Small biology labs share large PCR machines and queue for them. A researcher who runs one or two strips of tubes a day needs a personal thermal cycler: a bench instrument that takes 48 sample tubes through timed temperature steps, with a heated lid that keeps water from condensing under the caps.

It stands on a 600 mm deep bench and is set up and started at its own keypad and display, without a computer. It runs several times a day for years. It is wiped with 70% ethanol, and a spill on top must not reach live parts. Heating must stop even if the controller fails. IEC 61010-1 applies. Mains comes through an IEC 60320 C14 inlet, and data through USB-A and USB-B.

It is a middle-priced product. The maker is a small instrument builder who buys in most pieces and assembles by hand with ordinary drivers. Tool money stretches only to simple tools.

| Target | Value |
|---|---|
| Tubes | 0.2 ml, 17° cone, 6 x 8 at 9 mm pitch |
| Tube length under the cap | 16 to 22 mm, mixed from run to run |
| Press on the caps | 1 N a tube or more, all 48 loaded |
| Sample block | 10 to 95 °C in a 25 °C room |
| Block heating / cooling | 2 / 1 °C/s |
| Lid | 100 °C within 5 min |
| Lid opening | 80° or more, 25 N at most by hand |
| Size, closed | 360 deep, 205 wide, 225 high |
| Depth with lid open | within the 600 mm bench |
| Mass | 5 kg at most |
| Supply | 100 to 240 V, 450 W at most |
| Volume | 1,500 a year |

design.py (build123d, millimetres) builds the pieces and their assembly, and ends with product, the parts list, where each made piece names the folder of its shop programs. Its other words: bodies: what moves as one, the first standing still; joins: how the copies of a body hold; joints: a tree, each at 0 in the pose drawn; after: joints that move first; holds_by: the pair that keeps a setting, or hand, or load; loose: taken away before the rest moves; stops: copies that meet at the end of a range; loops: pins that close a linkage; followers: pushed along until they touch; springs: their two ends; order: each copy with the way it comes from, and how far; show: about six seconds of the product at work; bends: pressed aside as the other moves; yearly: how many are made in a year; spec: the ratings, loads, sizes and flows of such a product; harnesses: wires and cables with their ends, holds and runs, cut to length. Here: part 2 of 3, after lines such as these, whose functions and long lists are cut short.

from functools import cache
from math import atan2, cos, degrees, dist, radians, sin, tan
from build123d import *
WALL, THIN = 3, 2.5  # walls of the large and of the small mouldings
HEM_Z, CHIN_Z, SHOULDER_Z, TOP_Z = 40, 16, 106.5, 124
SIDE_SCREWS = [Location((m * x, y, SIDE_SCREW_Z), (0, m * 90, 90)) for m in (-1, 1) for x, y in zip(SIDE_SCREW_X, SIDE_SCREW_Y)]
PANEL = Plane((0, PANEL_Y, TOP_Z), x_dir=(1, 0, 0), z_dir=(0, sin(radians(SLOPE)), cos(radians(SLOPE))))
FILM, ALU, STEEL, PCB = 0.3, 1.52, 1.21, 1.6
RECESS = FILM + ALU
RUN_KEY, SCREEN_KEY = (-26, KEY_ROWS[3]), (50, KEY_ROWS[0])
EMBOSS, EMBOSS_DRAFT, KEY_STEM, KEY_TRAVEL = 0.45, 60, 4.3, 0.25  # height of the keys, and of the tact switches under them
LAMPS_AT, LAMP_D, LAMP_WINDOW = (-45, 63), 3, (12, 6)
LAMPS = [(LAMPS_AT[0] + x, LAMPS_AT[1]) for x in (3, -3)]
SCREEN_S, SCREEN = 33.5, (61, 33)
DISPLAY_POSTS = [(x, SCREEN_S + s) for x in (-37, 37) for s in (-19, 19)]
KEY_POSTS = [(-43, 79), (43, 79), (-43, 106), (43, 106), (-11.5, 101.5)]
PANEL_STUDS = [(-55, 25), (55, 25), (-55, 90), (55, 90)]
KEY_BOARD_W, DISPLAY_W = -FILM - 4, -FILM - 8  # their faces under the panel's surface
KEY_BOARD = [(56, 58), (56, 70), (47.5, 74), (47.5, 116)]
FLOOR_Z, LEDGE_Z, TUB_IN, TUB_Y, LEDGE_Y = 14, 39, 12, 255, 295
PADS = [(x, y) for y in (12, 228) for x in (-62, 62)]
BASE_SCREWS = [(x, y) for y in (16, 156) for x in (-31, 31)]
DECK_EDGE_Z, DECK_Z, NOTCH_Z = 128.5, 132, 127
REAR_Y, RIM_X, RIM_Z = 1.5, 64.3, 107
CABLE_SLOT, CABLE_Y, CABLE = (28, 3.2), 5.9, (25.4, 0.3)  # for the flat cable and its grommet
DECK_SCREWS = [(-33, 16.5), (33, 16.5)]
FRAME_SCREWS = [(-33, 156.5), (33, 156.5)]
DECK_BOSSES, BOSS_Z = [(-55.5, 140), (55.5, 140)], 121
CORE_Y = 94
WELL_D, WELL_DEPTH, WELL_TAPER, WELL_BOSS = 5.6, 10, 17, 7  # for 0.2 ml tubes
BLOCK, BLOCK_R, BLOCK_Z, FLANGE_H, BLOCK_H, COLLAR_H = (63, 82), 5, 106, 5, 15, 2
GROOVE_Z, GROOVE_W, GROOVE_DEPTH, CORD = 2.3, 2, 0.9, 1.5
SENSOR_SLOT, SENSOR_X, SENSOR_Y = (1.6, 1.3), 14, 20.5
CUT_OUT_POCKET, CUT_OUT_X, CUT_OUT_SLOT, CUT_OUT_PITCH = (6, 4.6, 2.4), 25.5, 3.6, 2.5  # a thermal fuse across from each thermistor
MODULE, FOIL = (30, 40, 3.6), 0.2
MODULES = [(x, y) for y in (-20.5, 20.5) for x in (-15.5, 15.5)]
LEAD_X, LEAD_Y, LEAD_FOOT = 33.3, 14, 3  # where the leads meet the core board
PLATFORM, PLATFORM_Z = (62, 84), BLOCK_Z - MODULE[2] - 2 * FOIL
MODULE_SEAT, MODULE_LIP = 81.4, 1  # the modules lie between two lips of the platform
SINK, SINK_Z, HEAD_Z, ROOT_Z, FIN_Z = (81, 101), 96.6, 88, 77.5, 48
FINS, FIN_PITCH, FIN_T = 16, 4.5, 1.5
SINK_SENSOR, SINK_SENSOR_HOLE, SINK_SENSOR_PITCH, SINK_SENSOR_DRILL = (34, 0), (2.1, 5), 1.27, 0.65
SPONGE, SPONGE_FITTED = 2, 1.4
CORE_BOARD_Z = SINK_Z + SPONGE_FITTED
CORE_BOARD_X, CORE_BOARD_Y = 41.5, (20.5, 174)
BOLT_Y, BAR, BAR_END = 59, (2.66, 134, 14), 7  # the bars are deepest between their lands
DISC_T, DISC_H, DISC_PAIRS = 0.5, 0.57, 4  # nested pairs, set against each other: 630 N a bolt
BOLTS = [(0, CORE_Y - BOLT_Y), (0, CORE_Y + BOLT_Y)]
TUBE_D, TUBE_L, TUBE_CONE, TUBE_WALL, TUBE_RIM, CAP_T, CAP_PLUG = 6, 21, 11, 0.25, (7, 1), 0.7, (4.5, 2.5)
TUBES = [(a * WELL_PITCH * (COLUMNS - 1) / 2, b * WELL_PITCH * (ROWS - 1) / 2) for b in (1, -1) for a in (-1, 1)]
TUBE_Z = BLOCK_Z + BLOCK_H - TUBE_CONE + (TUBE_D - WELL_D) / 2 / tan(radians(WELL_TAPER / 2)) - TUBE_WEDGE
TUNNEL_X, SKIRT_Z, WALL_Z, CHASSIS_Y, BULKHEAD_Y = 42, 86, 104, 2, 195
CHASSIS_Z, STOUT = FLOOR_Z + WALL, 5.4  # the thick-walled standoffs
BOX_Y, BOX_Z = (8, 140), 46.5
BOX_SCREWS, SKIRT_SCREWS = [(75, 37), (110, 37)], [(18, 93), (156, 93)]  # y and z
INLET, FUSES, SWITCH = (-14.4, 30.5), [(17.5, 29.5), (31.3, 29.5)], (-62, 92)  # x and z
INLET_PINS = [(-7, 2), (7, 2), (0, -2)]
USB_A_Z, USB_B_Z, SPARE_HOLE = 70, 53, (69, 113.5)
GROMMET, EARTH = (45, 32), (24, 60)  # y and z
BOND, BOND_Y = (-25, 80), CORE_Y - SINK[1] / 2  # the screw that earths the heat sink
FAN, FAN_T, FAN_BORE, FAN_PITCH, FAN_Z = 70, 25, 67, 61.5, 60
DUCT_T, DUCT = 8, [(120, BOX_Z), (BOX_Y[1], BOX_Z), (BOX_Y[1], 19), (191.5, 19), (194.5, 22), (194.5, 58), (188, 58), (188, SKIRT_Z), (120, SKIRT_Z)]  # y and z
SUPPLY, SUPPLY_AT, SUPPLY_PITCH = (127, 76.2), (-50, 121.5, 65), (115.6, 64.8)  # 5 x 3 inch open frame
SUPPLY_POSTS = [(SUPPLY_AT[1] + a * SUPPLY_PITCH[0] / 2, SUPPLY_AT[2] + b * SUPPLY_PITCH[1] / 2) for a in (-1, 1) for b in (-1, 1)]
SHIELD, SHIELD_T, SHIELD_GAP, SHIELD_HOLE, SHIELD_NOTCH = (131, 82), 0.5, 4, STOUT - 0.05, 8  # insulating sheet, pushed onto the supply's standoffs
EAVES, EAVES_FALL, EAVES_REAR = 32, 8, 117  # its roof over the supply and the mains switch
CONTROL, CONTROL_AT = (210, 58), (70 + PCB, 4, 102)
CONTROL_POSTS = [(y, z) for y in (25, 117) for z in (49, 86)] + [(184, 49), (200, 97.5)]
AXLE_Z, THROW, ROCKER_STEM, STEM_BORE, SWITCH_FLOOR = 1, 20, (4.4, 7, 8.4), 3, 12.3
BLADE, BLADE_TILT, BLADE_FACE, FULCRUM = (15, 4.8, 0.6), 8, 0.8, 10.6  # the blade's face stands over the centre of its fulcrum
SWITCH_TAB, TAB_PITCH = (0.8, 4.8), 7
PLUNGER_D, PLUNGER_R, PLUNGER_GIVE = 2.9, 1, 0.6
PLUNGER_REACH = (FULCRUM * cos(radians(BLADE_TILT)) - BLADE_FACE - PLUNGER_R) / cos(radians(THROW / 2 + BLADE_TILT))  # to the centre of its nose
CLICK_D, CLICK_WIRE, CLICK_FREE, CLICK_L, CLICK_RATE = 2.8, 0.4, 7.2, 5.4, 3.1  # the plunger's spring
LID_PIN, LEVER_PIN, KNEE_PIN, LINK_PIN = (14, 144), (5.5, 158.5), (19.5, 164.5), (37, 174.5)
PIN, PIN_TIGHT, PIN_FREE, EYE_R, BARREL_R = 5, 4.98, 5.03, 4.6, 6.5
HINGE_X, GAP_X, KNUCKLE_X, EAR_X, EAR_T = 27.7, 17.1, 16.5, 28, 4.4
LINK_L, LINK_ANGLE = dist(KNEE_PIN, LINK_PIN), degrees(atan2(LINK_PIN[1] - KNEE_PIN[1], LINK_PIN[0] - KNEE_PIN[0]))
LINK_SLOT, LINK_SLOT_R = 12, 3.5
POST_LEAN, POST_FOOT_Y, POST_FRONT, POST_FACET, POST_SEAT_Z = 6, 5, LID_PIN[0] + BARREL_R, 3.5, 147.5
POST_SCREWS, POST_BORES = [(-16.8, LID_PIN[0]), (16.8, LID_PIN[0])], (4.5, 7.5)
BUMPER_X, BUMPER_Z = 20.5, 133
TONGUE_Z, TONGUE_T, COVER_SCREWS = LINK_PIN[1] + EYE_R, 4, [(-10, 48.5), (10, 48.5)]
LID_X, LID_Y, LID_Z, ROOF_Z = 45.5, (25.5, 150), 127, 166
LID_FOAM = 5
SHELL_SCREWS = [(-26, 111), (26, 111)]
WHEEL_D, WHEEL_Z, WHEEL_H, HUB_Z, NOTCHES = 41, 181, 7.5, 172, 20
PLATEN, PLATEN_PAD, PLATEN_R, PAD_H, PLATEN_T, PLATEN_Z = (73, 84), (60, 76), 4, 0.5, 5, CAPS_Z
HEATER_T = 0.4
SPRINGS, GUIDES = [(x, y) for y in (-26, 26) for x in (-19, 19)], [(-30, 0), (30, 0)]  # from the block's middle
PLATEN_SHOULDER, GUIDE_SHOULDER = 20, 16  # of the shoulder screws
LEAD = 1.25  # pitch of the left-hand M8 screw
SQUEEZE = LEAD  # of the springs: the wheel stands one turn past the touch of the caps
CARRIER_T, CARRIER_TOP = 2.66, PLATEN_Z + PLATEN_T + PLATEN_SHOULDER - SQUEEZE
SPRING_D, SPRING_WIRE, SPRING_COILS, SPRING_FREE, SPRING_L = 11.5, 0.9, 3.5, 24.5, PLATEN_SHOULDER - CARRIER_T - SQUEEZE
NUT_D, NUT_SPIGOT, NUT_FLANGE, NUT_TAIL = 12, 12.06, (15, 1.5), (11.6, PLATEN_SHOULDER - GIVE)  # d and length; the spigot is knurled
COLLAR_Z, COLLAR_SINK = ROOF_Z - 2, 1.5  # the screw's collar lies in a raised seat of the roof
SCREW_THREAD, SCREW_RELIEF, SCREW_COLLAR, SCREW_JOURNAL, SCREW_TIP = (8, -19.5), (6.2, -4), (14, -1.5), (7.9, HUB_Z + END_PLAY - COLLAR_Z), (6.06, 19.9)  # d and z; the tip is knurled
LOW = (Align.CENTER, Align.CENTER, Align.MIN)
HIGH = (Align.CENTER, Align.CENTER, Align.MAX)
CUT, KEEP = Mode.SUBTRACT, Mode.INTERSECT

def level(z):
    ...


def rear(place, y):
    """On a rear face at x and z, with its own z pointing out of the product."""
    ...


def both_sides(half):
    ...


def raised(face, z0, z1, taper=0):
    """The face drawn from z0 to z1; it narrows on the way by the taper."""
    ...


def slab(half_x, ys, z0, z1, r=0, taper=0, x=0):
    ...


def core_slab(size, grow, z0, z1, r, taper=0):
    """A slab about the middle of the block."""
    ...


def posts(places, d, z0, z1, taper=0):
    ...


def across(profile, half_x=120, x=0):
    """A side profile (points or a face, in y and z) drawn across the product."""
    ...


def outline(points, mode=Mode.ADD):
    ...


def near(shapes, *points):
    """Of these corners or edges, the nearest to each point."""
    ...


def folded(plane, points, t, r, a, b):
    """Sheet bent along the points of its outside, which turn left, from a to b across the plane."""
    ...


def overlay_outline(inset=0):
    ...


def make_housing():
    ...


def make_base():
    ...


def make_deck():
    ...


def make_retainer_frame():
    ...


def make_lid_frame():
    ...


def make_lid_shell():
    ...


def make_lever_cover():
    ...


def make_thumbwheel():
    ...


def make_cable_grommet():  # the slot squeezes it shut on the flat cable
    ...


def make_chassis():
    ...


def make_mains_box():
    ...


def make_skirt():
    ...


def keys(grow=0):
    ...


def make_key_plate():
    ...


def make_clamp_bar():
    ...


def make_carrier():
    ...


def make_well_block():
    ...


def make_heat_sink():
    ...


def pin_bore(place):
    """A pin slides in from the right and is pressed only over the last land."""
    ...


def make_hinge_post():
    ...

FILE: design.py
def knuckle_section():
    top = TONGUE_Z + TONGUE_T
    with BuildSketch() as face:
        outline([(1.6, 160.8), (7, 154.3), (21.4, 160.4), (24, 165), (26.5, TONGUE_Z), (62, TONGUE_Z), (62, top), (21.5, top), (16, 171), (8.5, 169)])
        with Locations(LEVER_PIN, KNEE_PIN):
            Circle(EYE_R)
        fillet(near(face.vertices(), (26.5, TONGUE_Z), (16, 171)), 2)
    return face.sketch


def make_lever_knuckle():
    with BuildPart() as knuckle:
        add(across(knuckle_section(), KNUCKLE_X))
        with Locations(*[Plane.YZ * Pos(*place) for place in (LEVER_PIN, KNEE_PIN)]):
            Hole(PIN_FREE / 2)
        add(posts(COVER_SCREWS, 3.2, TONGUE_Z, TONGUE_Z + TONGUE_T), mode=CUT)
    return knuckle.part


def link_section():
    with BuildSketch() as face:
        SlotCenterPoint((LINK_L / 2, 0), (0, 0), 2 * EYE_R)
    return face.sketch


def make_toggle_link():
    with BuildPart() as link:
        add(across(link_section(), HINGE_X))
        add(slab(GAP_X, (-15, LINK_SLOT), -9, 9, LINK_SLOT_R), mode=CUT)
        add([pin_bore((0, 0)), pin_bore((LINK_L, 0))], mode=CUT)
    return link.part


def make_platen():
    with BuildPart() as platen:
        for size, z0, z1 in ((PLATEN_PAD, 0, PAD_H), (PLATEN, PAD_H, PLATEN_T)):
            with BuildSketch(level(z0)):
                RectangleRounded(*size, PLATEN_R)
            extrude(amount=z1 - z0)
        with Locations(*SPRINGS):
            Hole(1.5)
    return platen.part


def make_lead_screw():
    with BuildPart() as screw:
        for (d, z0), z1 in ((SCREW_THREAD, SCREW_RELIEF[1]), (SCREW_RELIEF, SCREW_COLLAR[1]), (SCREW_COLLAR, 0), (SCREW_JOURNAL, 0), (SCREW_TIP, SCREW_JOURNAL[1])):
            add(posts([(0, 0)], d, z0, z1))
        chamfer(screw.edges().group_by(Axis.Z)[0], 0.9)
        chamfer(screw.edges().group_by(Axis.Z)[-1], 0.5)
    return screw.part


def make_lead_nut():
    with BuildPart() as nut:
        Cylinder(NUT_FLANGE[0] / 2, NUT_FLANGE[1], align=LOW)
        Cylinder(NUT_SPIGOT / 2, CARRIER_T, align=HIGH)
        Cylinder(NUT_TAIL[0] / 2, NUT_TAIL[1], align=HIGH)  # it meets the platen before the springs are solid
        chamfer(nut.edges().group_by(Axis.Z)[0], 0.5)
        Hole(SCREW_THREAD[0] / 2)
    return nut.part


def ring(outer, inner, height):
    with BuildPart() as piece:
        Cylinder(outer / 2, height, align=LOW)
        Hole(inner / 2)
    return piece.part


def make_platen_spring():
    return ring(SPRING_D, SPRING_D - 2 * SPRING_WIRE, SPRING_L)


# ---------------------------------------------------------------- die-cut pieces and boards

def overlay_blank():  # clear windows are bonded behind the screen and the lamps
    with BuildPart() as film:
        with BuildSketch():
            add(overlay_outline())
            with Locations((0, SCREEN_S)):
                RectangleRounded(*SCREEN, 0.8, mode=CUT)
            with Locations(*LAMPS):
                Circle(LAMP_D / 2, mode=CUT)
        extrude(amount=FILM)
    return film.part


def make_overlay():
    """One closed film, with the keys embossed in it."""
    with BuildPart() as film:
        add(overlay_blank())
        add(raised(keys(), FILM, FILM + EMBOSS, EMBOSS_DRAFT))
        add(raised(keys(), 0, EMBOSS, EMBOSS_DRAFT), mode=CUT)
    return film.part


def card(w, h, r, t, band=0):
    """A flat rounded piece, or a frame of that band's width."""
    with BuildPart() as piece:
        with BuildSketch():
            RectangleRounded(w, h, r)
            if band:
                RectangleRounded(w - 2 * band, h - 2 * band, max(r - band, 1), mode=CUT)
        extrude(amount=t)
    return piece.part


def make_screen_window():
    return card(SCREEN[0] + 5, SCREEN[1] + 5, 1, 1)


def make_lamp_window():
    return card(*LAMP_WINDOW, 1, 1)


def make_duct_foam():  # it fills the lanes beside the fan and the fins
    with BuildPart() as foam:
        with BuildSketch():
            outline(DUCT)
        extrude(amount=DUCT_T)
    return foam.part


def make_supply_shield():
    x, y = SHIELD[0] / 2, SHIELD[1] / 2
    edge = (y - EAVES * sin(radians(EAVES_FALL)), EAVES * cos(radians(EAVES_FALL)))
    with BuildPart() as shield:
        add(folded(Plane.YZ, [(-y, 0), (y, 0), edge], SHIELD_T, 2 * SHIELD_T, -x, EAVES_REAR))
        add(slab(EAVES_REAR / 2, (-y, y - SHIELD_NOTCH), 0, SHIELD_T, x=x + EAVES_REAR / 2), mode=CUT)
        with GridLocations(*SUPPLY_PITCH, 2, 2):
            Cylinder(SHIELD_HOLE / 2, SHIELD_T, align=LOW, mode=CUT)
    return shield.part


def make_core_gasket():
    return card(*SINK, 9, SPONGE, 4)


def make_lid_gasket():
    return card(2 * LID_X - 2, LID_Y[1] - LID_Y[0] - 2, 3, LID_FOAM, 5)


def make_insulator():
    with BuildPart() as pad:
        add(card(*PLATEN, PLATEN_R, 2))
        add(posts([*SPRINGS, (0, 0)], 13, 0, 2), mode=CUT)
        add(slab(14.5, (-50, -18), 0, 2), mode=CUT)
        add(slab(20, (-50, SPRINGS[0][1]), 0, 2), mode=CUT)
    return pad.part


def make_seal_label():
    return card(66, 20, 3, 0.1)


def make_notice_label():
    return card(32, 25, 2, 0.1)


def make_rating_label():
    return card(44, 38, 3, 0.1)


def make_control_board():
    with BuildPart() as board:
        Box(*CONTROL, PCB, align=Align.MIN)
        add(posts([(y - CONTROL_AT[1], CONTROL_AT[2] - z) for y, z in CONTROL_POSTS], 3.2, 0, PCB), mode=CUT)
        add(posts([(8.3, CONTROL_AT[2] - z + side * legs) for z, legs in ((USB_A_Z, 6.6), (USB_B_Z, 6)) for side in (-1, 1)], 2.3, 0, PCB), mode=CUT)  # the sockets' legs
    return board.part


def make_core_board():
    with BuildPart() as board:
        add(slab(CORE_BOARD_X, CORE_BOARD_Y, 0, PCB))
        add(core_slab(PLATFORM, 0.5, 0, PCB, 0.5), mode=CUT)
        leads = [(SINK_SENSOR[0], CORE_Y + SINK_SENSOR[1] + side * SINK_SENSOR_PITCH / 2) for side in (-1, 1)]
        for places, d in ((BOLTS, 6), (FRAME_SCREWS, 3.8), (leads, SINK_SENSOR_DRILL)):
            add(posts(places, d, 0, PCB), mode=CUT)
    return board.part


def make_key_board():
    with BuildPart() as board:
        with BuildSketch():
            outline(both_sides(KEY_BOARD))
        extrude(amount=PCB)
        add(posts(KEY_POSTS, 3.2, 0, PCB), mode=CUT)
    return board.part


# ---------------------------------------------------------------- bought pieces

def make_screw(d, length, head, height, kind="pan", shoulder=None):
    """Pan and flat heads have a cross recess; cap and sunk heads a hexagon socket."""
    sunk = kind in ("sunk", "flat")
    top = 0 if sunk else height
    with BuildPart() as screw:
        Cylinder(d / 2, length, align=HIGH)
        if shoulder:
            Cylinder(shoulder[0] / 2, shoulder[1], align=HIGH)
        if sunk:
            Cone(d / 2, head / 2, (head - d) / 2, align=HIGH)
        else:
            Cylinder(head / 2, height, align=LOW)
            fillet(screw.edges().group_by(Axis.Z)[-1], height * (0.5 if kind == "pan" else 0.1))
        with BuildSketch(level(top)):
            if kind in ("pan", "flat"):
                Rectangle(d, d / 4)
                Rectangle(d / 4, d)
            else:
                RegularPolygon({3: 2, 4: 3, 5: 4}[d] / 2, 6, major_radius=False)
        extrude(amount=-0.4 * d, mode=CUT)
    return screw.part


def make_nut(d, flats, height):
    with BuildPart() as nut:
        with BuildSketch():
            RegularPolygon(flats / 2, 6, major_radius=False)
            Circle(d / 2, mode=CUT)
        extrude(amount=height)
    return nut.part


def make_clinch_nut():
    with BuildPart() as nut:
        Cylinder(3.15, 1.5, align=LOW)
        Cylinder(2.1, 0.9, align=HIGH)
        Hole(1.5)
    return nut.part


def make_pin(d, length):
    with BuildPart() as pin:
        Cylinder(d / 2, length, align=LOW)
        chamfer(pin.edges().filter_by(GeomType.CIRCLE), 0.1 * d)
    return pin.part


def make_insert(d, length):
    with BuildPart() as insert:
        Cylinder(d / 2 + 0.5, length, align=HIGH)
        Hole(d / 2)
    return insert.part


def make_disc_spring():
    with BuildPart() as disc:
        with BuildSketch(Plane.XZ):
            outline([(5, 0), (5, DISC_T), (2.6, DISC_H), (2.6, DISC_H - DISC_T)])
        revolve(axis=Axis.Z)
    return disc.part


def make_bumper():
    with BuildPart() as bumper:
        Cone(6.35, 4.8, 3.5, align=LOW)
        fillet(bumper.edges().group_by(Axis.Z)[-1], 0.8)
    return bumper.part


def make_foot_pad():
    with BuildPart() as pad:
        Cylinder(5.5, 3, align=LOW)
        add(posts([(0, 0)], 5.6, 3, 9))
    return pad.part


def make_grommet():
    with BuildPart() as grommet:
        Cylinder(8, ALU + 4)
        Cylinder(8, ALU, mode=CUT)
        Cylinder(6, ALU)
        Hole(3)  # it grips the sleeved mains wires
    return grommet.part


def make_block_seal():
    inset = GROOVE_DEPTH - CORD / 2
    with BuildPart() as seal:
        with BuildSketch(mode=Mode.PRIVATE) as loop:
            RectangleRounded(BLOCK[0] - 2 * inset, BLOCK[1] - 2 * inset, BLOCK_R - inset)
        path = loop.sketch.wire()
        with BuildSketch(Plane(path @ 0, z_dir=path % 0)):
            Circle(CORD / 2)
        sweep(path=path)
    return seal.part


def lead(x0, y, z, w):
    """A lead that runs out along x, bends down and lies on its pad of the core board."""
    x, pad = LEAD_X, CORE_BOARD_Z + PCB
    with BuildPart() as wire:
        with BuildSketch(Plane.XZ.offset(-y)):
            outline([(x0, z), (x - w, z), (x - w, pad), (x + LEAD_FOOT, pad), (x + LEAD_FOOT, pad + w), (x, pad + w), (x, z + w), (x0, z + w)])
        extrude(amount=w / 2, both=True)
    return wire.part


def make_peltier_module():  # the red lead lies toward -y; fed there, it heats its upper face
    x, z = MODULES[1][0], PLATFORM_Z + FOIL
    with BuildPart() as module:
        add(slab(MODULE[0] / 2, (-MODULE[1] / 2, MODULE[1] / 2), z, z + MODULE[2], x=x))
        for side in (-1, 1):
            add(lead(x, side * LEAD_Y, z + 0.8, 1))
    return module.part


def make_block_thermistor():
    with BuildPart() as sensor:
        add(slab(2, (-0.75, 0.75), BLOCK_Z, BLOCK_Z + SENSOR_SLOT[1], x=SENSOR_X + 2))
        for side in (-1, 1):
            add(lead(SENSOR_X + 3, side * 0.5, BLOCK_Z + 0.2, 0.4))
    return sensor.part


def make_thermal_fuse():
    with BuildPart() as fuse:
        add(slab(2.6, (-2.05, 2.05), BLOCK_Z + 0.1, BLOCK_Z + CUT_OUT_POCKET[2], 0.6, x=CUT_OUT_X))
        for side in (-1, 1):
            add(lead(CUT_OUT_X, side * CUT_OUT_PITCH / 2, BLOCK_Z + 0.3, 0.5))
    return fuse.part


def make_sink_thermistor():  # its leads come up through the core board and are soldered from above
    with BuildPart() as sensor:
        Cylinder(1, 4.5, align=HIGH)
        add(posts([(0, side * SINK_SENSOR_PITCH / 2) for side in (-1, 1)], 0.4, 0, SPONGE_FITTED + PCB + 1))
    return sensor.part


def make_lid_heater():
    with BuildPart() as heater:
        add(card(PLATEN_PAD[0], PLATEN_PAD[1], 3, HEATER_T))
        add(posts([*SPRINGS, (0, 0)], 12.5, 0, HEATER_T), mode=CUT)
        add(slab(13, (-26, -19), HEATER_T, 3))  # thermistor, thermal fuse and the root of the flat tail
    return heater.part


def make_mains_inlet():
    with BuildPart() as inlet:
        with BuildSketch():
            RectangleRounded(31, 23, 4)
            with GridLocations(40, 0, 2, 1):
                Circle(4.8)
            make_hull()
            with GridLocations(40, 0, 2, 1):
                Circle(1.7, mode=CUT)
        extrude(amount=3)
        add(slab(14.8, (-10.8, 10.8), 3, 4.5, 4))
        add(slab(13.55, (-9.8, 9.8), 0, -16, 2.3))
        with BuildSketch(level(4.5)):
            outline(both_sides([(7.3, -8.3), (12.3, -3.3), (12.3, 8.3)]))  # IEC 60320 C14
        extrude(amount=-17, mode=CUT)
        for place, length in zip(INLET_PINS, (13, 13, 16)):  # the earth pin makes first
            with Locations((*place, -12.5)):
                Box(2, 4, length, align=LOW)
        with Locations(*[(x, y, -16) for x, y in INLET_PINS]):
            Box(0.8, 4.8, 8, align=HIGH)
    return inlet.part


def make_fuse_holder():
    with BuildPart() as holder:
        Cylinder(6.1, 2, align=LOW)
        Cylinder(5, 28, align=HIGH)
        with Locations((0, 0, -STEEL)):
            Cone(5, 5.5, 3, align=HIGH)  # snaps behind the panel
        add(slab(6, (-6, -4.4), -28, 0), mode=CUT)
        with Locations((0, -2.8, -28), (0, 2.8, -28)):
            Box(4.8, 0.8, 7, align=HIGH)
        add(posts([(0, 0)], 10.6, 2, 4))
        with Locations((0, 0, 4)):
            Box(6.5, 1, 2.4, mode=CUT)
    return holder.part


def make_switch_housing():
    lean, tilt, pivot = radians(THROW / 2), radians(BLADE_TILT), AXLE_Z - FULCRUM
    stop, floor = ROCKER_STEM[2] * sin(lean) + ROCKER_STEM[0] / 2 * cos(lean), AXLE_Z - SWITCH_FLOOR
    seat = pivot + (BLADE_FACE - BLADE[2]) / cos(tilt) - (TAB_PITCH + SWITCH_TAB[0] / 2) * tan(tilt)
    with BuildPart() as housing:
        add(card(21, 15, 1, 2))
        Box(18.9, 12.7, 12.5, align=HIGH)
        with BuildSketch(Plane.XZ):
            outline(both_sides([(9.4, -8), (10, -ALU - 0.4), (9.4, -ALU + 0.3)]))  # snaps
        extrude(amount=2.8, both=True)
        with Locations((0, 0, -4.6)):
            Box(16.9, 11.3, 9, align=LOW, mode=CUT)
        with Locations(Location((0, 0, AXLE_Z), (90, 0, 0))):
            Cylinder(0.65, 12.2, mode=CUT)
        with Locations((0, 0, -12.5), (TAB_PITCH, 0, -12.5)):
            Box(*SWITCH_TAB, 7.5, align=HIGH)
        Box(2 * stop, ROCKER_STEM[1] + 0.4, -floor, align=HIGH, mode=CUT)  # its ends stop the rocker's stem
        Box(BLADE[0] + 0.8, BLADE[1] + 0.4, -floor, align=HIGH, mode=CUT)
        with Locations((0, 0, floor)):  # the middle terminal is the blade's fulcrum
            Box(*SWITCH_TAB, pivot - floor, align=LOW)
        with Locations((0, 0, pivot)):
            Cylinder(SWITCH_TAB[0] / 2, SWITCH_TAB[1], rotation=(90, 0, 0))
        with Locations((-TAB_PITCH, 0, floor), (TAB_PITCH, 0, floor)):  # the blade's rest, and the fixed contact on the outer terminal
            Box(*SWITCH_TAB, seat - floor, align=LOW)
    return housing.part


def make_switch_rocker():
    with BuildPart() as rocker:
        with BuildSketch(Plane.XZ):
            Circle(8.3)
            outline([(0, 1.6), (8.3, 1.6), (8.3, -3), (-8.3, -1), (-8.3, 4.6)], KEEP)
        extrude(amount=5.5, both=True)
        Cylinder(0.6, 12.1, rotation=(90, 0, 0))
        with Locations(Rot(0, THROW / 2, 0)):  # the stem holds spring and plunger
            Box(*ROCKER_STEM, align=HIGH)
            Cylinder(STEM_BORE / 2, ROCKER_STEM[2], align=HIGH, mode=CUT)
    return rocker.part


def make_switch_spring():
    return ring(CLICK_D, CLICK_D - 2 * CLICK_WIRE, CLICK_L)


def make_switch_plunger():
    with BuildPart() as plunger:
        with BuildSketch(Plane.XZ):
            with BuildLine():
                nose, top = CenterArc((0, 0), PLUNGER_R, -90, 60), PLUNGER_REACH - CLICK_L
                Polyline(nose @ 1, (PLUNGER_D / 2, PLUNGER_R / 2), (PLUNGER_D / 2, top), (0, top), nose @ 0)
            make_face()
        revolve(axis=Axis.Z)
    return plunger.part


def make_switch_blade():  # it tips onto the fixed contact as the plunger passes its fulcrum
    with BuildPart() as blade:
        with Locations((0, 0, BLADE_FACE)):
            Box(*BLADE, align=HIGH)
        Cylinder(SWITCH_TAB[0] / 2, BLADE[1], rotation=(90, 0, 0), mode=CUT)
    return blade.part


def make_key_switch():
    with BuildPart() as switch:
        Box(6, 6, 3.5, align=LOW)
        with GridLocations(7.5, 4.5, 2, 2):
            Box(1.5, 0.7, 0.3, align=LOW)
        add(posts([(0, 0)], 3.6, 1.5 - KEY_TRAVEL, 3.5), mode=CUT)
    return switch.part


def make_key_stem():
    return posts([(0, 0)], 3.5, 1.5, KEY_STEM)


def make_usb_a_socket():
    with BuildPart() as socket:
        add(slab(7, (-6.6, 6.6), 0, 7, x=7))
        with Locations((0, 0, 3.7)):
            Box(18, 12.5, 5.1, mode=CUT)  # USB type A
        add(slab(4.2, (-5.5, 5.5), 4, 5.8, x=4.9))
    return socket.part


def make_usb_b_socket():
    with BuildPart() as socket:
        add(slab(8, (-6, 6), 0, 10.9, x=8))
        with BuildSketch(Plane.YZ):
            outline(both_sides([(4.25, 1.6), (4.25, 7.8), (2.7, 9.4)]))  # USB type B
            outline(both_sides([(2.8, 3.9), (2.8, 7.1)]), CUT)
        extrude(amount=9, mode=CUT)
    return socket.part


def make_fan_frame():
    with BuildPart() as frame:
        add(card(FAN, FAN, 4, FAN_T))
        Hole(FAN_BORE / 2)
        with GridLocations(FAN_PITCH, FAN_PITCH, 2, 2):
            Hole(1.9)
        Cylinder(15, 3, align=LOW)
        for turn in (45, 135):
            Box(FAN_BORE + 1, 3, 3, rotation=(0, 0, turn), align=LOW)
        Cylinder(2, 18, align=LOW)
    return frame.part


def make_fan_rotor():
    with BuildPart() as rotor:
        add(posts([(0, 0)], 30, 3.3, FAN_T - 1))
        with Locations((0, 0, 14)):
            with PolarLocations(23, 7):
                Box(18, 19, 1, rotation=(50, 0, 0))
        Cylinder(2.05, 18.1, align=LOW, mode=CUT)
    return rotor.part


def make_power_supply():
    with BuildPart() as supply:
        Box(*SUPPLY, PCB, align=LOW)
        with GridLocations(*SUPPLY_PITCH, 2, 2):
            Hole(1.8)
        add(slab(44, (-30, 30), PCB, 22))
        add(slab(52, (-30, 30), 0, -2.5))  # solder tails
        add(slab(4, (-6, 6), PCB, 11, x=56))  # mains header
        add(slab(4, (-14, 14), PCB, 9, x=-56))  # output terminals
    return supply.part


def make_display():
    with BuildPart() as display:
        Box(80, 45, PCB, align=HIGH)
        with Locations(*[(x, s - SCREEN_S) for x, s in DISPLAY_POSTS]):
            Hole(1.6)
        Box(SCREEN[0] + 6, SCREEN[1] + 7, 6, align=LOW)
        with Locations((0, 12, -PCB)):
            Box(10, 4.5, 6, align=HIGH)
    return display.part


def make_tube():  # tube 0.2
    r, rim, neck = TUBE_D / 2, TUBE_RIM[0] / 2, TUBE_L - TUBE_RIM[1]
    tip = r - TUBE_CONE * tan(radians(WELL_TAPER / 2))
    with BuildPart() as tube:
        with BuildSketch(Plane.XZ):
            outline([(0, 0), (tip, 0), (r, TUBE_CONE), (r, neck), (rim, neck), (rim, TUBE_L), (r - TUBE_WALL, TUBE_L), (r - TUBE_WALL, TUBE_CONE), (tip - TUBE_WALL, TUBE_WALL), (0, TUBE_WALL)])
        revolve(axis=Axis.Z)
    return tube.part


def make_tube_cap():
    with BuildPart() as cap:
        Cylinder(TUBE_RIM[0] / 2, CAP_T, align=LOW)
        Cylinder(TUBE_D / 2 - TUBE_WALL, CAP_PLUG[1], align=HIGH)
        Cylinder(CAP_PLUG[0] / 2, CAP_PLUG[1], align=HIGH, mode=CUT)
    return cap.part


# ---------------------------------------------------------------- assembly

def core(x=0, y=0, z=0):
    return Pos(x, CORE_Y + y, z)


def panel(place, w):
    return PANEL.location * Pos(*place, w)


def wall(side, place, x):
    """On a side at y and z, with its own z pointing outward."""
    return Location((side * x, *place), (0, side * 90, 0))


FLIP, SIDES = Rot(180, 0, 0), (-1, 1)
PAIR_H = DISC_H + DISC_T
STACK_Z = ROOT_Z - BAR_END - 1.2 - DISC_PAIRS * PAIR_H
BUMPER_Y = POST_FOOT_Y + (BUMPER_Z - TOP_Z) * tan(radians(POST_LEAN))
CONTROL_PLANE = Plane(CONTROL_AT, x_dir=(0, 1, 0), z_dir=(-1, 0, 0))
SUPPLY_PLANE = Plane(SUPPLY_AT, x_dir=(0, -1, 0), z_dir=(-1, 0, 0))
AXLE = rear(SWITCH, CHASSIS_Y - AXLE_Z)
STEM_PLANE, BLADE_AT = Plane(AXLE * Rot(0, THROW / 2, 0)), AXLE * Location((0, 0, -FULCRUM), (0, -BLADE_TILT, 0))
FAN_SCREWS = [(a * FAN_PITCH / 2, FAN_Z + b * FAN_PITCH / 2) for a in SIDES for b in SIDES]
INLET_SCREWS = [(INLET[0] + side * 20, INLET[1]) for side in SIDES]
TAB_SCREWS = [(side, place) for places in (BOX_SCREWS, SKIRT_SCREWS) for side in SIDES for place in places]

if __name__ == "__main__":
    screw, tapping, clinch, nut = make_screw(3, 6, 5.6, 2.4), make_screw(2.9, 9.5, 5.5, 2.4), make_clinch_nut(), make_nut(3, 5.5, 4)
    module, thermistor, gasket, bar, disc = make_peltier_module(), make_block_thermistor(), make_core_gasket(), make_clamp_bar(), make_disc_spring()
    assembly = Compound(children=[
        Location() * make_base(),  # Base-1
        *[Pos(*place) * make_foot_pad() for place in PADS],  # Foot pad
        *[place * Pos(0, 0, -3.1) * make_insert(3, 4) for place in SIDE_SCREWS],  # Side insert
        Location() * make_housing(),  # Housing-1
        *[place * make_screw(3, 8, 5.6, 0, "flat") for place in [p * Pos(0, 0, -0.2) for p in SIDE_SCREWS]],  # Side screw
        Location() * make_chassis(),  # Chassis-1
        *[Pos(*place, CHASSIS_Z + ALU) * clinch for place in BASE_SCREWS],  # Floor nut
        *[Pos(*place, FLOOR_Z) * FLIP * screw for place in BASE_SCREWS],  # Base screw
        Location() * make_mains_box(),  # Mains box-1
        Location() * make_skirt(),  # Skirt-1
        *[wall(side, place, TUNNEL_X - 0.1 - STEEL) * FLIP * clinch for side, place in TAB_SCREWS],  # Tab nut
        *[wall(side, place, TUNNEL_X + ALU) * screw for side, place in TAB_SCREWS],  # Tab screw
        rear(INLET, BOX_Y[0]) * make_mains_inlet(),  # Mains inlet-1
        *[rear(place, BOX_Y[0] - 3) * make_screw(3, 10, 5.6, 2.4) for place in INLET_SCREWS],  # Inlet screw
        *[rear(place, BOX_Y[0] + STEEL) * FLIP * Rot(0, 0, 30) * nut for place in INLET_SCREWS],  # Inlet nut
        *[rear(place, BOX_Y[0]) * make_fuse_holder() for place in FUSES],  # Fuse holder
        rear(SWITCH, CHASSIS_Y) * make_switch_housing(),  # Switch housing-1
        AXLE * make_switch_rocker(),  # Switch rocker-1

        STEM_PLANE.offset(-CLICK_L).location * make_switch_spring(),  # Switch spring-1
        STEM_PLANE.offset(-PLUNGER_REACH).location * make_switch_plunger(),  # Switch plunger-1
        BLADE_AT * make_switch_blade(),  # Switch blade-1
        wall(-1, GROMMET, TUNNEL_X + ALU / 2) * make_grommet(),  # Grommet-1
        wall(-1, EARTH, TUNNEL_X) * make_pin(4, 12),  # Earth stud-1
        wall(-1, EARTH, TUNNEL_X + ALU + 0.8) * ring(8, 4.3, 0.8),  # Earth washer-1
        wall(-1, EARTH, TUNNEL_X + ALU + 1.6) * make_nut(4, 7, 3.2),  # Earth nut-1
        rear((0, FAN_Z), BULKHEAD_Y - FAN_T) * FLIP * make_fan_frame(),  # Fan frame-1
        rear((0, FAN_Z), BULKHEAD_Y - FAN_T) * FLIP * make_fan_rotor(),  # Fan rotor-1
        *[rear(place, BULKHEAD_Y + ALU) * FLIP * make_screw(4.8, 13, 9.1, 4) for place in FAN_SCREWS],  # Fan screw
        *[Plane.YZ.offset(x).location * make_duct_foam() for x in (-TUNNEL_X, TUNNEL_X - DUCT_T)],  # Duct foam
        *[wall(-1, place, TUNNEL_X) * ring(STOUT, 3, 8) for place in SUPPLY_POSTS],  # Supply standoff
        SUPPLY_PLANE.offset(-SHIELD_GAP).location * make_supply_shield(),  # Supply shield-1
        SUPPLY_PLANE.location * make_power_supply(),  # Power supply-1
        *[wall(-1, place, PCB - SUPPLY_AT[0]) * screw for place in SUPPLY_POSTS],  # Supply screw
        *[wall(1, place, TUNNEL_X) * ring(4.2, 3, CONTROL_AT[0] - PCB - TUNNEL_X) for place in CONTROL_POSTS],  # Control standoff
        CONTROL_PLANE.location * make_control_board(),  # Control board-1
        *[wall(1, place, CONTROL_AT[0]) * screw for place in CONTROL_POSTS],  # Control screw
        CONTROL_PLANE.location * Pos(CHASSIS_Y - CONTROL_AT[1], CONTROL_AT[2] - USB_A_Z, PCB) * make_usb_a_socket(),  # USB-A socket-1
        CONTROL_PLANE.location * Pos(CHASSIS_Y - CONTROL_AT[1], CONTROL_AT[2] - USB_B_Z, PCB) * make_usb_b_socket(),  # USB-B socket-1
        Location() * make_retainer_frame(),  # Retainer frame-1
        Location() * make_deck(),  # Deck-1
        *[Pos(*place, SKIRT_Z) * ring(STOUT, 3, 20) for place in DECK_SCREWS],  # Skirt standoff
        *[Pos(*place, SKIRT_Z) * ring(STOUT, 3, CORE_BOARD_Z - SKIRT_Z) for place in FRAME_SCREWS],  # Board standoff
        *[Pos(*place, NOTCH_Z) * make_screw(3, 35, 6.7, 0, "sunk") for place in DECK_SCREWS],  # Deck screw
        *[Pos(*place, TOP_Z) * make_screw(3, 35, 6.7, 0, "sunk") for place in FRAME_SCREWS],  # Frame screw
        *[Pos(*place, BOSS_Z - 2) * FLIP * tapping for place in DECK_BOSSES],  # Boss screw
        core(z=BLOCK_Z) * make_well_block(),  # Well block-1
        core(z=BLOCK_Z + GROOVE_Z + GROOVE_W / 2) * make_block_seal(),  # Block seal-1
        *[core(y=side * SENSOR_Y) * Rot(0, 0, 90 - side * 90) * thermistor for side in SIDES],  # Block thermistor
        *[core(y=side * SENSOR_Y) * Rot(0, 0, 90 + side * 90) * make_thermal_fuse() for side in SIDES],  # Thermal fuse
        *[core(z=z) * card(PLATFORM[0], MODULE_SEAT - 0.4, 1, FOIL) for z in (PLATFORM_Z, BLOCK_Z - FOIL)],  # Graphite foil
        *[core(y=y) * Rot(0, 0, 180 * (x < 0)) * module for x, y in MODULES],  # Peltier module
        Pos(0, 0, CORE_BOARD_Z) * make_core_board(),  # Core board-1
        *[core(z=z) * gasket for z in (CORE_BOARD_Z - SPONGE, CORE_BOARD_Z + PCB)],  # Core gasket
        core() * make_heat_sink(),  # Heat sink-1
        rear(BOND, BOND_Y - STEEL) * ring(6, 3.2, 0.4),  # Bond washer-1
        rear(BOND, BOND_Y - STEEL - 0.4) * make_screw(3, 8, 5.6, 2.4),  # Bond screw-1
        core(*SINK_SENSOR, SINK_Z) * make_sink_thermistor(),  # Sink thermistor-1
        *[Plane.YZ.offset(side * FIN_PITCH - BAR[0] / 2) * Pos(CORE_Y, ROOT_Z - BAR[2]) * bar for side in SIDES],  # Clamp bar
        *[Pos(*place, RIM_Z) * FLIP * make_insert(5, 8) for place in BOLTS],  # Clamp insert
        *[Pos(*place, STACK_Z + DISC_PAIRS * PAIR_H) * ring(15, 5.3, 1.2) for place in BOLTS],  # Clamp washer
        *[Pos(*place, STACK_Z + i * PAIR_H + i % 2 * DISC_H + z) * Rot(180 * (i % 2), 0, 0) * disc for place in BOLTS for i in range(DISC_PAIRS) for z in (0, DISC_T)],  # Disc spring
        *[Pos(*place, STACK_Z - 1) * ring(10, 5.3, 1) for place in BOLTS],  # Bolt washer
        *[Pos(*place, STACK_Z - 1) * FLIP * make_screw(5, 50, 8.5, 5, "cap") for place in BOLTS],  # Clamp bolt
        Location() * make_hinge_post(),  # Hinge post-1
        *[Pos(*place, POST_SEAT_Z) * make_screw(4, 50, 7, 4, "cap") for place in POST_SCREWS],  # Post screw
        *[Pos(*place, RIM_Z - 0.8) * ring(9, 4.3, 0.8) for place in POST_SCREWS],  # Post washer
        *[Pos(*place, RIM_Z - 0.8) * FLIP * Rot(0, 0, 30) * make_nut(4, 7, 5) for place in POST_SCREWS],  # Post nut
        Pos(0, CABLE_Y, TOP_Z - THIN) * make_cable_grommet(),  # Cable grommet-1
        *[Location((side * BUMPER_X, BUMPER_Y, BUMPER_Z), (90 - POST_LEAN, 0, 0)) * make_bumper() for side in SIDES],  # Bumper
        *[wall(side, LID_PIN, EAR_X + EAR_T - 12.2) * make_pin(PIN, 12) for side in SIDES],  # Lid pin
        *[wall(1, place, -27.5) * make_pin(PIN, 55) for place in (LEVER_PIN, KNEE_PIN)],  # Lever pin
        wall(1, LINK_PIN, -32.5) * make_pin(PIN, 65),  # Link pin-1
        *[wall(side, LEVER_PIN, KNUCKLE_X) * ring(9, 5.2, 0.75) for side in SIDES],  # Lever washer
        Location() * make_lever_knuckle(),  # Lever knuckle-1
        Location((0, *KNEE_PIN), (LINK_ANGLE, 0, 0)) * make_toggle_link(),  # Toggle link-1
        Location() * make_lever_cover(),  # Lever cover-1
        *[Pos(*place, TONGUE_Z) * FLIP * make_screw(2.9, 13, 5.5, 2.4) for place in COVER_SCREWS],  # Cover screw
        Location() * make_lid_frame(),  # Lid frame-1
        Location() * make_lid_shell(),  # Lid shell-1
        *[Pos(*place, ROOF_Z - THIN) * FLIP * tapping for place in SHELL_SCREWS],  # Shell screw
        Pos(0, sum(LID_Y) / 2, (LID_Z + TOP_Z - LID_FOAM) / 2) * make_lid_gasket(),  # Lid gasket-1
        core(z=WHEEL_Z) * make_thumbwheel(),  # Thumbwheel-1
        core(z=COLLAR_Z) * make_lead_screw(),  # Lead screw-1
        core(z=COLLAR_Z) * ring(16, 8.4, 1),  # Thrust washer-1
        core(z=CARRIER_TOP) * make_lead_nut(),  # Lead nut-1
        core(z=CARRIER_TOP - CARRIER_T) * make_carrier(),  # Carrier-1
        *[core(*place, CARRIER_TOP + GUIDE_SHOULDER) * make_screw(3, GUIDE_SHOULDER + 4, 7, 3, "cap", (4, GUIDE_SHOULDER)) for place in GUIDES],  # Guide screw
        core(z=PLATEN_Z) * make_platen(),  # Platen-1
        core(z=PLATEN_Z + PLATEN_T) * make_lid_heater(),  # Lid heater-1
        core(z=PLATEN_Z + PLATEN_T + HEATER_T) * make_insulator(),  # Insulator-1
        *[core(*place, PLATEN_Z + PLATEN_T) * make_platen_spring() for place in SPRINGS],  # Platen spring
        *[core(*place, CARRIER_TOP + SQUEEZE) * make_screw(3, PLATEN_SHOULDER + 4, 7, 3, "cap", (4, PLATEN_SHOULDER)) for place in SPRINGS],  # Platen screw
        panel((0, 0), -RECESS) * make_key_plate(),  # Key plate-1
        panel((0, 0), -FILM) * make_overlay(),  # Overlay-1
        panel((0, SCREEN_S), -FILM - 1) * make_screen_window(),  # Screen window-1
        panel(LAMPS_AT, -FILM - 1) * make_lamp_window(),  # Lamp window-1
        *[panel(place, -FILM) * FLIP * ring(4.2, 3, -FILM - KEY_BOARD_W) for place in KEY_POSTS],  # Key standoff
        panel((0, 0), KEY_BOARD_W - PCB) * make_key_board(),  # Key board-1
        panel(RUN_KEY, KEY_BOARD_W) * make_key_switch(),  # Key switch-1
        panel(RUN_KEY, KEY_BOARD_W) * make_key_stem(),  # Key stem-1
        *[panel(place, KEY_BOARD_W - PCB) * FLIP * make_screw(3, 5, 5.6, 2.4) for place in KEY_POSTS],  # Key screw
        *[panel(place, -FILM) * FLIP * ring(4.2, 3, -FILM - DISPLAY_W) for place in DISPLAY_POSTS],  # Display standoff
        panel((0, SCREEN_S), DISPLAY_W) * make_display(),  # Display-1
        *[panel(place, DISPLAY_W - PCB) * FLIP * screw for place in DISPLAY_POSTS],  # Display screw
        *[panel(place, -FILM) * FLIP * make_pin(3, 10) for place in PANEL_STUDS],  # Panel stud
        *[panel(place, -RECESS - THIN) * FLIP * nut for place in PANEL_STUDS],  # Panel nut
        rear((-3, 105), REAR_Y) * make_seal_label(),  # Seal label-1
        rear((-65.5, 65.5), CHASSIS_Y) * make_notice_label(),  # Notice label-1
        Pos(-4, 33, BOX_Z) * make_rating_label(),  # Rating label-1
        *[core(*place, TUBE_Z) * make_tube() for place in TUBES],  # Tube
        *[core(*place, TUBE_Z + TUBE_L) * make_tube_cap() for place in TUBES],  # Tube cap
    ])


CREAM, TAN, BLACK, BLACK_ANODISED = "#dcd8bd plastic", "#bdb69b plastic", "black plastic", "#222224 anodised aluminium"


def made(name, material, finish, **more):
    return {name: {"folder": name.lower().replace(" ", "_"), "material": material, "finish": finish, **more}}


def sold(what, *names, **more):
    return {name: {"bought": what, **more} for name in names}


def thread(d, pitch, z0, z1, male=True):
    return [{"male": male, "d": d, "pitch": pitch, "from": [0, 0, z0], "to": [0, 0, z1]}]


def copies(name, last, first=1):
    return [f"{name}-{i}" for i in range(first, last + 1)]


MAINS_SWITCH = f"rocker switch 21 x 15, 1-pole, 10 A 250 V, 100 A inrush, 4 N; its spring: wire {CLICK_WIRE}, free length {CLICK_FREE}, {CLICK_RATE} N/mm"
PIECES = {
    **made("Base", "PC-ABS V0", TAN), **made("Housing", "PC-ABS V0", CREAM), **made("Deck", "PC-ABS V0", TAN),
    **made("Retainer frame", "PPS-GF40", BLACK), **made("Lid frame", "PPS-GF40", "#cfc8aa plastic"),
    **made("Lid shell", "PC-ABS V0", CREAM), **made("Lever cover", "PBT-GF30 V0", CREAM),
    **made("Thumbwheel", "PC-ABS V0", "#2f9e5b plastic"), **made("Cable grommet", "silicone", "black rubber"),
    **made("Chassis", "aluminium 5052-H32", "#bdb59a brushed aluminium"), **made("Key plate", "aluminium 5052-H32", "aluminium"),
    **made("Mains box", "steel DC01", "#d9cc86 yellow zinc steel"), **made("Skirt", "steel DC01", "#d9cc86 yellow zinc steel"),
    **made("Clamp bar", "structural steel S355", "zinc steel"), **made("Carrier", "mild steel S235", "zinc steel"),
    **made("Well block", "aluminium 6061-T6", "#8d8f90 anodised aluminium"), **made("Heat sink", "aluminium 6063-T6", "aluminium"),
    **made("Hinge post", "aluminium 7075-T6", BLACK_ANODISED), **made("Lever knuckle", "aluminium 6061-T6", BLACK_ANODISED),
    **made("Toggle link", "aluminium 6061-T6", BLACK_ANODISED), **made("Platen", "aluminium 6061-T6", BLACK_ANODISED),
    **made("Lead screw", "stainless steel 303", "stainless steel", threads=thread(8, LEAD, SCREW_THREAD[1], SCREW_RELIEF[1])),
    **made("Lead nut", "brass C360", "brass", threads=thread(8, LEAD, -NUT_TAIL[1], NUT_FLANGE[1], False)),
    **made("Platen spring", "spring steel", "steel"),
    **made("Overlay", "PC", "#d3e0dc plastic", flexible=True), **made("Screen window", "PC", "clear"), **made("Lamp window", "PC", "clear"),
    **made("Supply shield", "PC V0", BLACK),
    **made("Core gasket", "foam", "dark grey foam"), **made("Lid gasket", "foam", "#6f9fd8 foam"), **made("Duct foam", "foam", "dark grey foam"),  # self-adhesive silicone sponge
    **made("Insulator", "felt", "white felt"),  # self-adhesive aramid felt
    **made("Seal label", "PET", "#cfcfca plastic"), **made("Notice label", "PET", "white plastic"), **made("Rating label", "PET", "#cfcfca plastic"),
    **made("Control board", "FR4", "green"), **made("Core board", "FR4", "green"), **made("Key board", "FR4", "green"),
    **sold("ISO7045 M3x6", "Base screw", "Tab screw", "Supply screw", "Control screw", "Display screw"), **sold("ISO7045 M3x5", "Key screw"),
    **sold("ISO7045 M3x8", "Bond screw"), **sold("ISO7045 M3x10", "Inlet screw"), **sold("ISO10642 M3x35", "Deck screw", "Frame screw"),
    **sold("ISO4762 M5x50", "Clamp bolt"),  # set by turns against the disc springs; they and the shoulder screws go in with thread lock
    **sold("ISO4762 M4x50", "Post screw"),
    **sold("TAPPING 2.9x9.5", "Shell screw", "Boss screw"), **sold("TAPPING 2.9x13", "Cover screw"), **sold("TAPPING 4.8x13", "Fan screw"),
    **sold("ISO10511 M3", "Inlet nut", "Panel nut"), **sold("ISO10511 M4", "Post nut"), **sold("ISO4032 M4", "Earth nut"),
    **sold("ISO7089 M4", "Post washer"), **sold("ISO7089 M5", "Bolt washer"),
    **sold("CLINCH M3", "Floor nut", "Tab nut"), **sold("STUD M4x12", "Earth stud"), **sold("STUD M3x10", "Panel stud"),
    **{name: {"bought": f"self-clinching standoff M3 x {length}, thick wall, for a 5.4 mm hole", "material": "steel", "finish": "zinc steel", "threads": thread(3, 0.5, 0, length, False)}
       for name, length in (("Supply standoff", 8), ("Skirt standoff", 20), ("Board standoff", 12))},
    **sold("STANDOFF M3x28", "Control standoff"),
    **sold("STANDOFF M3x4", "Key standoff"), **sold("STANDOFF M3x8", "Display standoff"),
    **sold("INSERT M3x4", "Side insert"), **sold("INSERT M5x8", "Clamp insert"),
    **sold("plastic washer M8, 8.4 x 16 x 1, thin, nylon", "Thrust washer", material="PA6", finish="white plastic"),
    **{name: {"bought": f"hardened dowel pin 5 h6 x {length}", "material": "hardened steel", "finish": "steel"} for name, length in (("Lid pin", 12), ("Lever pin", 55), ("Link pin", 65))},
    **sold("countersunk cross-head screw ISO 7046 M3 x 8", "Side screw", material="stainless steel", finish="stainless steel", threads=thread(3, 0.5, -1.3, -8)),
    **sold("shoulder screw 4 x 16, M3 x 4", "Guide screw", material="steel", finish="blackened steel", threads=thread(3, 0.5, -16, -20)),
    **sold("shoulder screw 4 x 20, M3 x 4", "Platen screw", material="steel", finish="blackened steel", threads=thread(3, 0.5, -20, -24)),
    **sold("toothed lock washer DIN 6798 A M4", "Earth washer", material="spring steel", finish="zinc steel"),
    **sold("toothed lock washer DIN 6798 A M3", "Bond washer", material="spring steel", finish="zinc steel"),
    **sold("large washer ISO 7093 M5", "Clamp washer", material="steel", finish="zinc steel"),
    **sold("disc spring DIN 2093 A, 10 x 5.2 x 0.5, 325 N", "Disc spring", material="spring steel", finish="blackened steel", flexible=True),
    **sold("polyurethane friction washer 5.2 x 9 x 0.75, 70 Shore A", "Lever washer", material="rubber PU", finish="#a9bcd8 rubber"),
    **sold("self-adhesive rubber bumper 12.7 x 3.5", "Bumper", material="rubber PU", finish="#6c7074 rubber"),
    **sold("push-in rubber foot 11 x 3", "Foot pad", material="rubber", finish="black rubber"),
    **sold("open rubber grommet, bore 6, for a 12 mm hole in 1.5 mm sheet", "Grommet", material="rubber", finish="black rubber"),
    **sold("silicone O-ring 85 x 1.5", "Block seal", material="silicone", finish="red rubber"),
    **sold("self-adhesive graphite thermal pad 62 x 81 x 0.2", "Graphite foil", material="graphite", finish="dark grey", grams=1.5),
    **sold("Peltier module 30 x 40 x 3.6, 12 V 6 A 72 W, for cycling to 150 C, lapped to 0.02 in height", "Peltier module", material="alumina", finish="white", grams=17),
    **sold("NTC thermistor 10 k B3435, glass bead with leads", "Block thermistor", material="glass", finish="black", grams=0.1),
    **sold("thermal fuse 130 C, 2 A, radial, 5.2 x 4.1 x 2.3", "Thermal fuse", material="PBT-GF30", finish="white plastic", grams=0.3),
    **sold("NTC thermistor 10 k B3435, epoxy probe 2 x 4.5", "Sink thermistor", material="epoxy", finish="black", grams=0.1),
    **sold("foil heater 24 V 48 W with thermistor 10 k B3435, thermal fuse 140 C and flat tail", "Lid heater", material="polyimide", finish="#c47a1e plastic", grams=4),
    **sold("IEC appliance inlet C14, 10 A, flanged, 4.8 mm tabs", "Mains inlet", material="PA6", finish=BLACK, grams=12),
    **sold("snap-in fuse holder with fuse 5 x 20, T 6.3 A 250 V", "Fuse holder", material="PA6", finish=BLACK, grams=6),
    **sold(MAINS_SWITCH, "Switch housing", "Switch rocker", material="PA6", finish=BLACK, grams=2), **sold(MAINS_SWITCH, "Switch plunger", material="PA6", finish="white plastic"),
    **sold(MAINS_SWITCH, "Switch spring", material="spring steel", finish="steel"), **sold(MAINS_SWITCH, "Switch blade", material="brass C260", finish="silver"),
    **sold("tact switch 6 x 6 x 4.3, 1.6 N, surface mount", "Key switch", "Key stem", material="PA6", finish=BLACK, grams=0.1),
    **sold("USB-A board socket", "USB-A socket", material="steel", finish="nickel", grams=2),
    **sold("USB-B board socket", "USB-B socket", material="steel", finish="nickel", grams=4),
    **sold("axial fan 70 x 70 x 25, 24 V 4 W, 70 m3/h", "Fan frame", "Fan rotor", material="PBT-GF30", finish=BLACK, grams=40),
    **sold("open-frame power supply 100-240 V to 24 V 400 W, 127 x 76 x 25", "Power supply", material="FR4", finish="aluminium", grams=330),
    **sold("graphic LCD module 128 x 64, I2C, 3.3 V 0.2 W, 80 x 45", "Display", material="glass", finish="#3d4258 plastic", grams=35),
    **sold("PCR tube 0.2 ml with flat cap", "Tube", "Tube cap", material="PP medical", finish="clear", prop=True),
}

UP, DOWN, BACK, FRONT, LEFT, RIGHT = (0, 0, 1), (0, 0, -1), (0, -1, 0), (0, 1, 0), (-1, 0, 0), (1, 0, 0)
OVER, UNDER = tuple(PANEL.z_dir), tuple(-PANEL.z_dir)


def put(names, way=None, travel=30, **more):
    return {"put": [names] if isinstance(names, str) else names, **({"from": way, "travel": travel} if way else {}), **more}


def group(name, *steps):
    return {"group": name, "steps": list(steps)}


def joins(how, onto, *names):
    return [[name, onto, how] for name in names]


ORDER = [
    group("skirt", put("Skirt-1"), put(copies("Tab nut", 6, 5), RIGHT, 10), put(copies("Tab nut", 8, 7), LEFT, 10), put([*copies("Skirt standoff", 2), *copies("Board standoff", 2)], DOWN)),
    group("carrier", put("Carrier-1"), put("Lead nut-1", UP), put("Lead screw-1", UP), put("Thrust washer-1", UP)),
    group("platen", put("Platen-1"), put("Lid heater-1", UP), put("Insulator-1", UP), put(copies("Platen spring", 4), UP), put("@carrier", UP), put(copies("Platen screw", 4), UP)),
    group("toggle", put("Lever knuckle-1"), put("Toggle link-1", FRONT), put("Lever pin-2", RIGHT, 80)),
    group("lid", put("Lid frame-1"), put("Hinge post-1", BACK), put(copies("Post screw", 2), UP, 70), put("Lid pin-1", LEFT), put("Lid pin-2", RIGHT),
          put("@toggle", UP, 50), put("Link pin-1", RIGHT, 80), put(copies("Lever washer", 2), BACK, 15), put("Lever pin-1", RIGHT, 80),
          put(copies("Bumper", 2), BACK), put("Lid shell-1", UP, 70), put(copies("Shell screw", 2), DOWN, 55), put("@platen", DOWN, 70), put(copies("Guide screw", 2), UP, 45),
          put("Thumbwheel-1", UP), put("Lever cover-1", UP), put(copies("Cover screw", 2), DOWN, 75), put("Lid gasket-1", DOWN)),
    group("block", put("Well block-1"), put([*copies("Block thermistor", 2), *copies("Thermal fuse", 2)], DOWN), put("Block seal-1", in_place="opened")),  # the ring is stretched over the flange
    group("frame", put("Retainer frame-1"), put(copies("Clamp insert", 2), DOWN)),
    group("core", put("Heat sink-1"), put("Sink thermistor-1", UP), put("Core gasket-1", UP), put("Core board-1", UP), put("Graphite foil-1", UP), put(copies("Peltier module", 4), UP),
          put("Graphite foil-2", UP), put("@block", UP), put("Core gasket-2", UP), put("@frame", UP), put("@skirt", DOWN, 70), put(copies("Frame screw", 2), UP, 40),
          put(copies("Clamp bar", 2), DOWN, 40), put(copies("Clamp washer", 2), DOWN), *[put([f"Disc spring-{i}", f"Disc spring-{i + 2 * DISC_PAIRS}"], DOWN) for i in range(2 * DISC_PAIRS, 0, -1)], put(copies("Bolt washer", 2), DOWN),
          put(copies("Clamp bolt", 2), DOWN, 75), put("Bond washer-1", BACK), put("Bond screw-1", BACK),
          put("Deck-1", UP), put(copies("Deck screw", 2), UP, 40), put(copies("Boss screw", 2), DOWN), put([*copies("Tube", 4), *copies("Tube cap", 4)], UP),  # the user loads them under the open lid
          put("@lid", UP, 35), put(copies("Post washer", 2), DOWN, 70), put(copies("Post nut", 2), DOWN, 70),
          put("Cable grommet-1", path=[(0, 0, 5.5), (0, -20, 0)])),
    group("mains", put("Mains box-1"), put(copies("Tab nut", 2), RIGHT, 10), put(copies("Tab nut", 4, 3), LEFT, 10), put(["Mains inlet-1", *copies("Fuse holder", 2)], BACK, 45),
          put(copies("Inlet screw", 2), BACK), put(copies("Inlet nut", 2), FRONT), put("Rating label-1", UP)),
    group("control", put("Control board-1"), put(["USB-A socket-1", "USB-B socket-1"], LEFT)),
    group("keys", put("Key board-1"), put(["Key switch-1", "Key stem-1"], OVER)),
    group("keypad", put("Key plate-1"), put([*copies("Key standoff", 5), *copies("Display standoff", 4), *copies("Panel stud", 4)], OVER, 15), put("Overlay-1", OVER), put(["Screen window-1", "Lamp window-1"], UNDER),
          put("@keys", UNDER), put("Display-1", UNDER), put([*copies("Key screw", 5), *copies("Display screw", 4)], UNDER)),
    group("housing", put("Housing-1"), put("@keypad", OVER), put(copies("Panel nut", 4), UNDER, 12)),
    group("base", put("Base-1"), put(copies("Side insert", 2), LEFT), put(copies("Side insert", 4, 3), RIGHT), put(copies("Foot pad", 4), DOWN)),
    put("Chassis-1"), put(copies("Floor nut", 4), UP, 100), put([*copies("Supply standoff", 4), "Earth stud-1"], RIGHT), put(copies("Control standoff", 6), LEFT, 40), put("Grommet-1", LEFT),
    put("@mains", UP, 110), put(copies("Tab screw", 2), LEFT), put(copies("Tab screw", 4, 3), RIGHT), put("Duct foam-1", path=[(20, 0, 0), (0, 0, 90)]), put("Duct foam-2", path=[(-20, 0, 0), (0, 0, 90)]),
    put(["Fan frame-1", "Fan rotor-1"], UP, 90), put(copies("Fan screw", 4), FRONT),
    put("@core", UP, 80), put(copies("Tab screw", 6, 5), LEFT), put(copies("Tab screw", 8, 7), RIGHT), put("Supply shield-1", LEFT, 40),
    put(["Switch housing-1", "Switch rocker-1", "Switch spring-1", "Switch plunger-1", "Switch blade-1"], BACK), put("Power supply-1", path=[(-3, 0, 0), (0, 0, -4), (-40, 0, 0)]), put(copies("Supply screw", 4), LEFT), put("Earth washer-1", LEFT), put("Earth nut-1", LEFT), put("@control", path=[(0, 3, 0), (40, 0, 0)]), put(copies("Control screw", 6), RIGHT),
    put("@housing", FRONT, 230), put("@base", DOWN, 50), put(copies("Base screw", 4), DOWN), put(copies("Side screw", 2), LEFT), put(copies("Side screw", 4, 3), RIGHT), put(["Seal label-1", "Notice label-1"], BACK),
]


def end(on, by, at, out, **more):
    return {"on": on, "by": by, "at": tuple(at), "out": out, **more}


def tabs(on, places):
    return end(on, "spade 4.8", sum(map(Vector, places.values()), Vector()) / len(places), FRONT, pins=places)
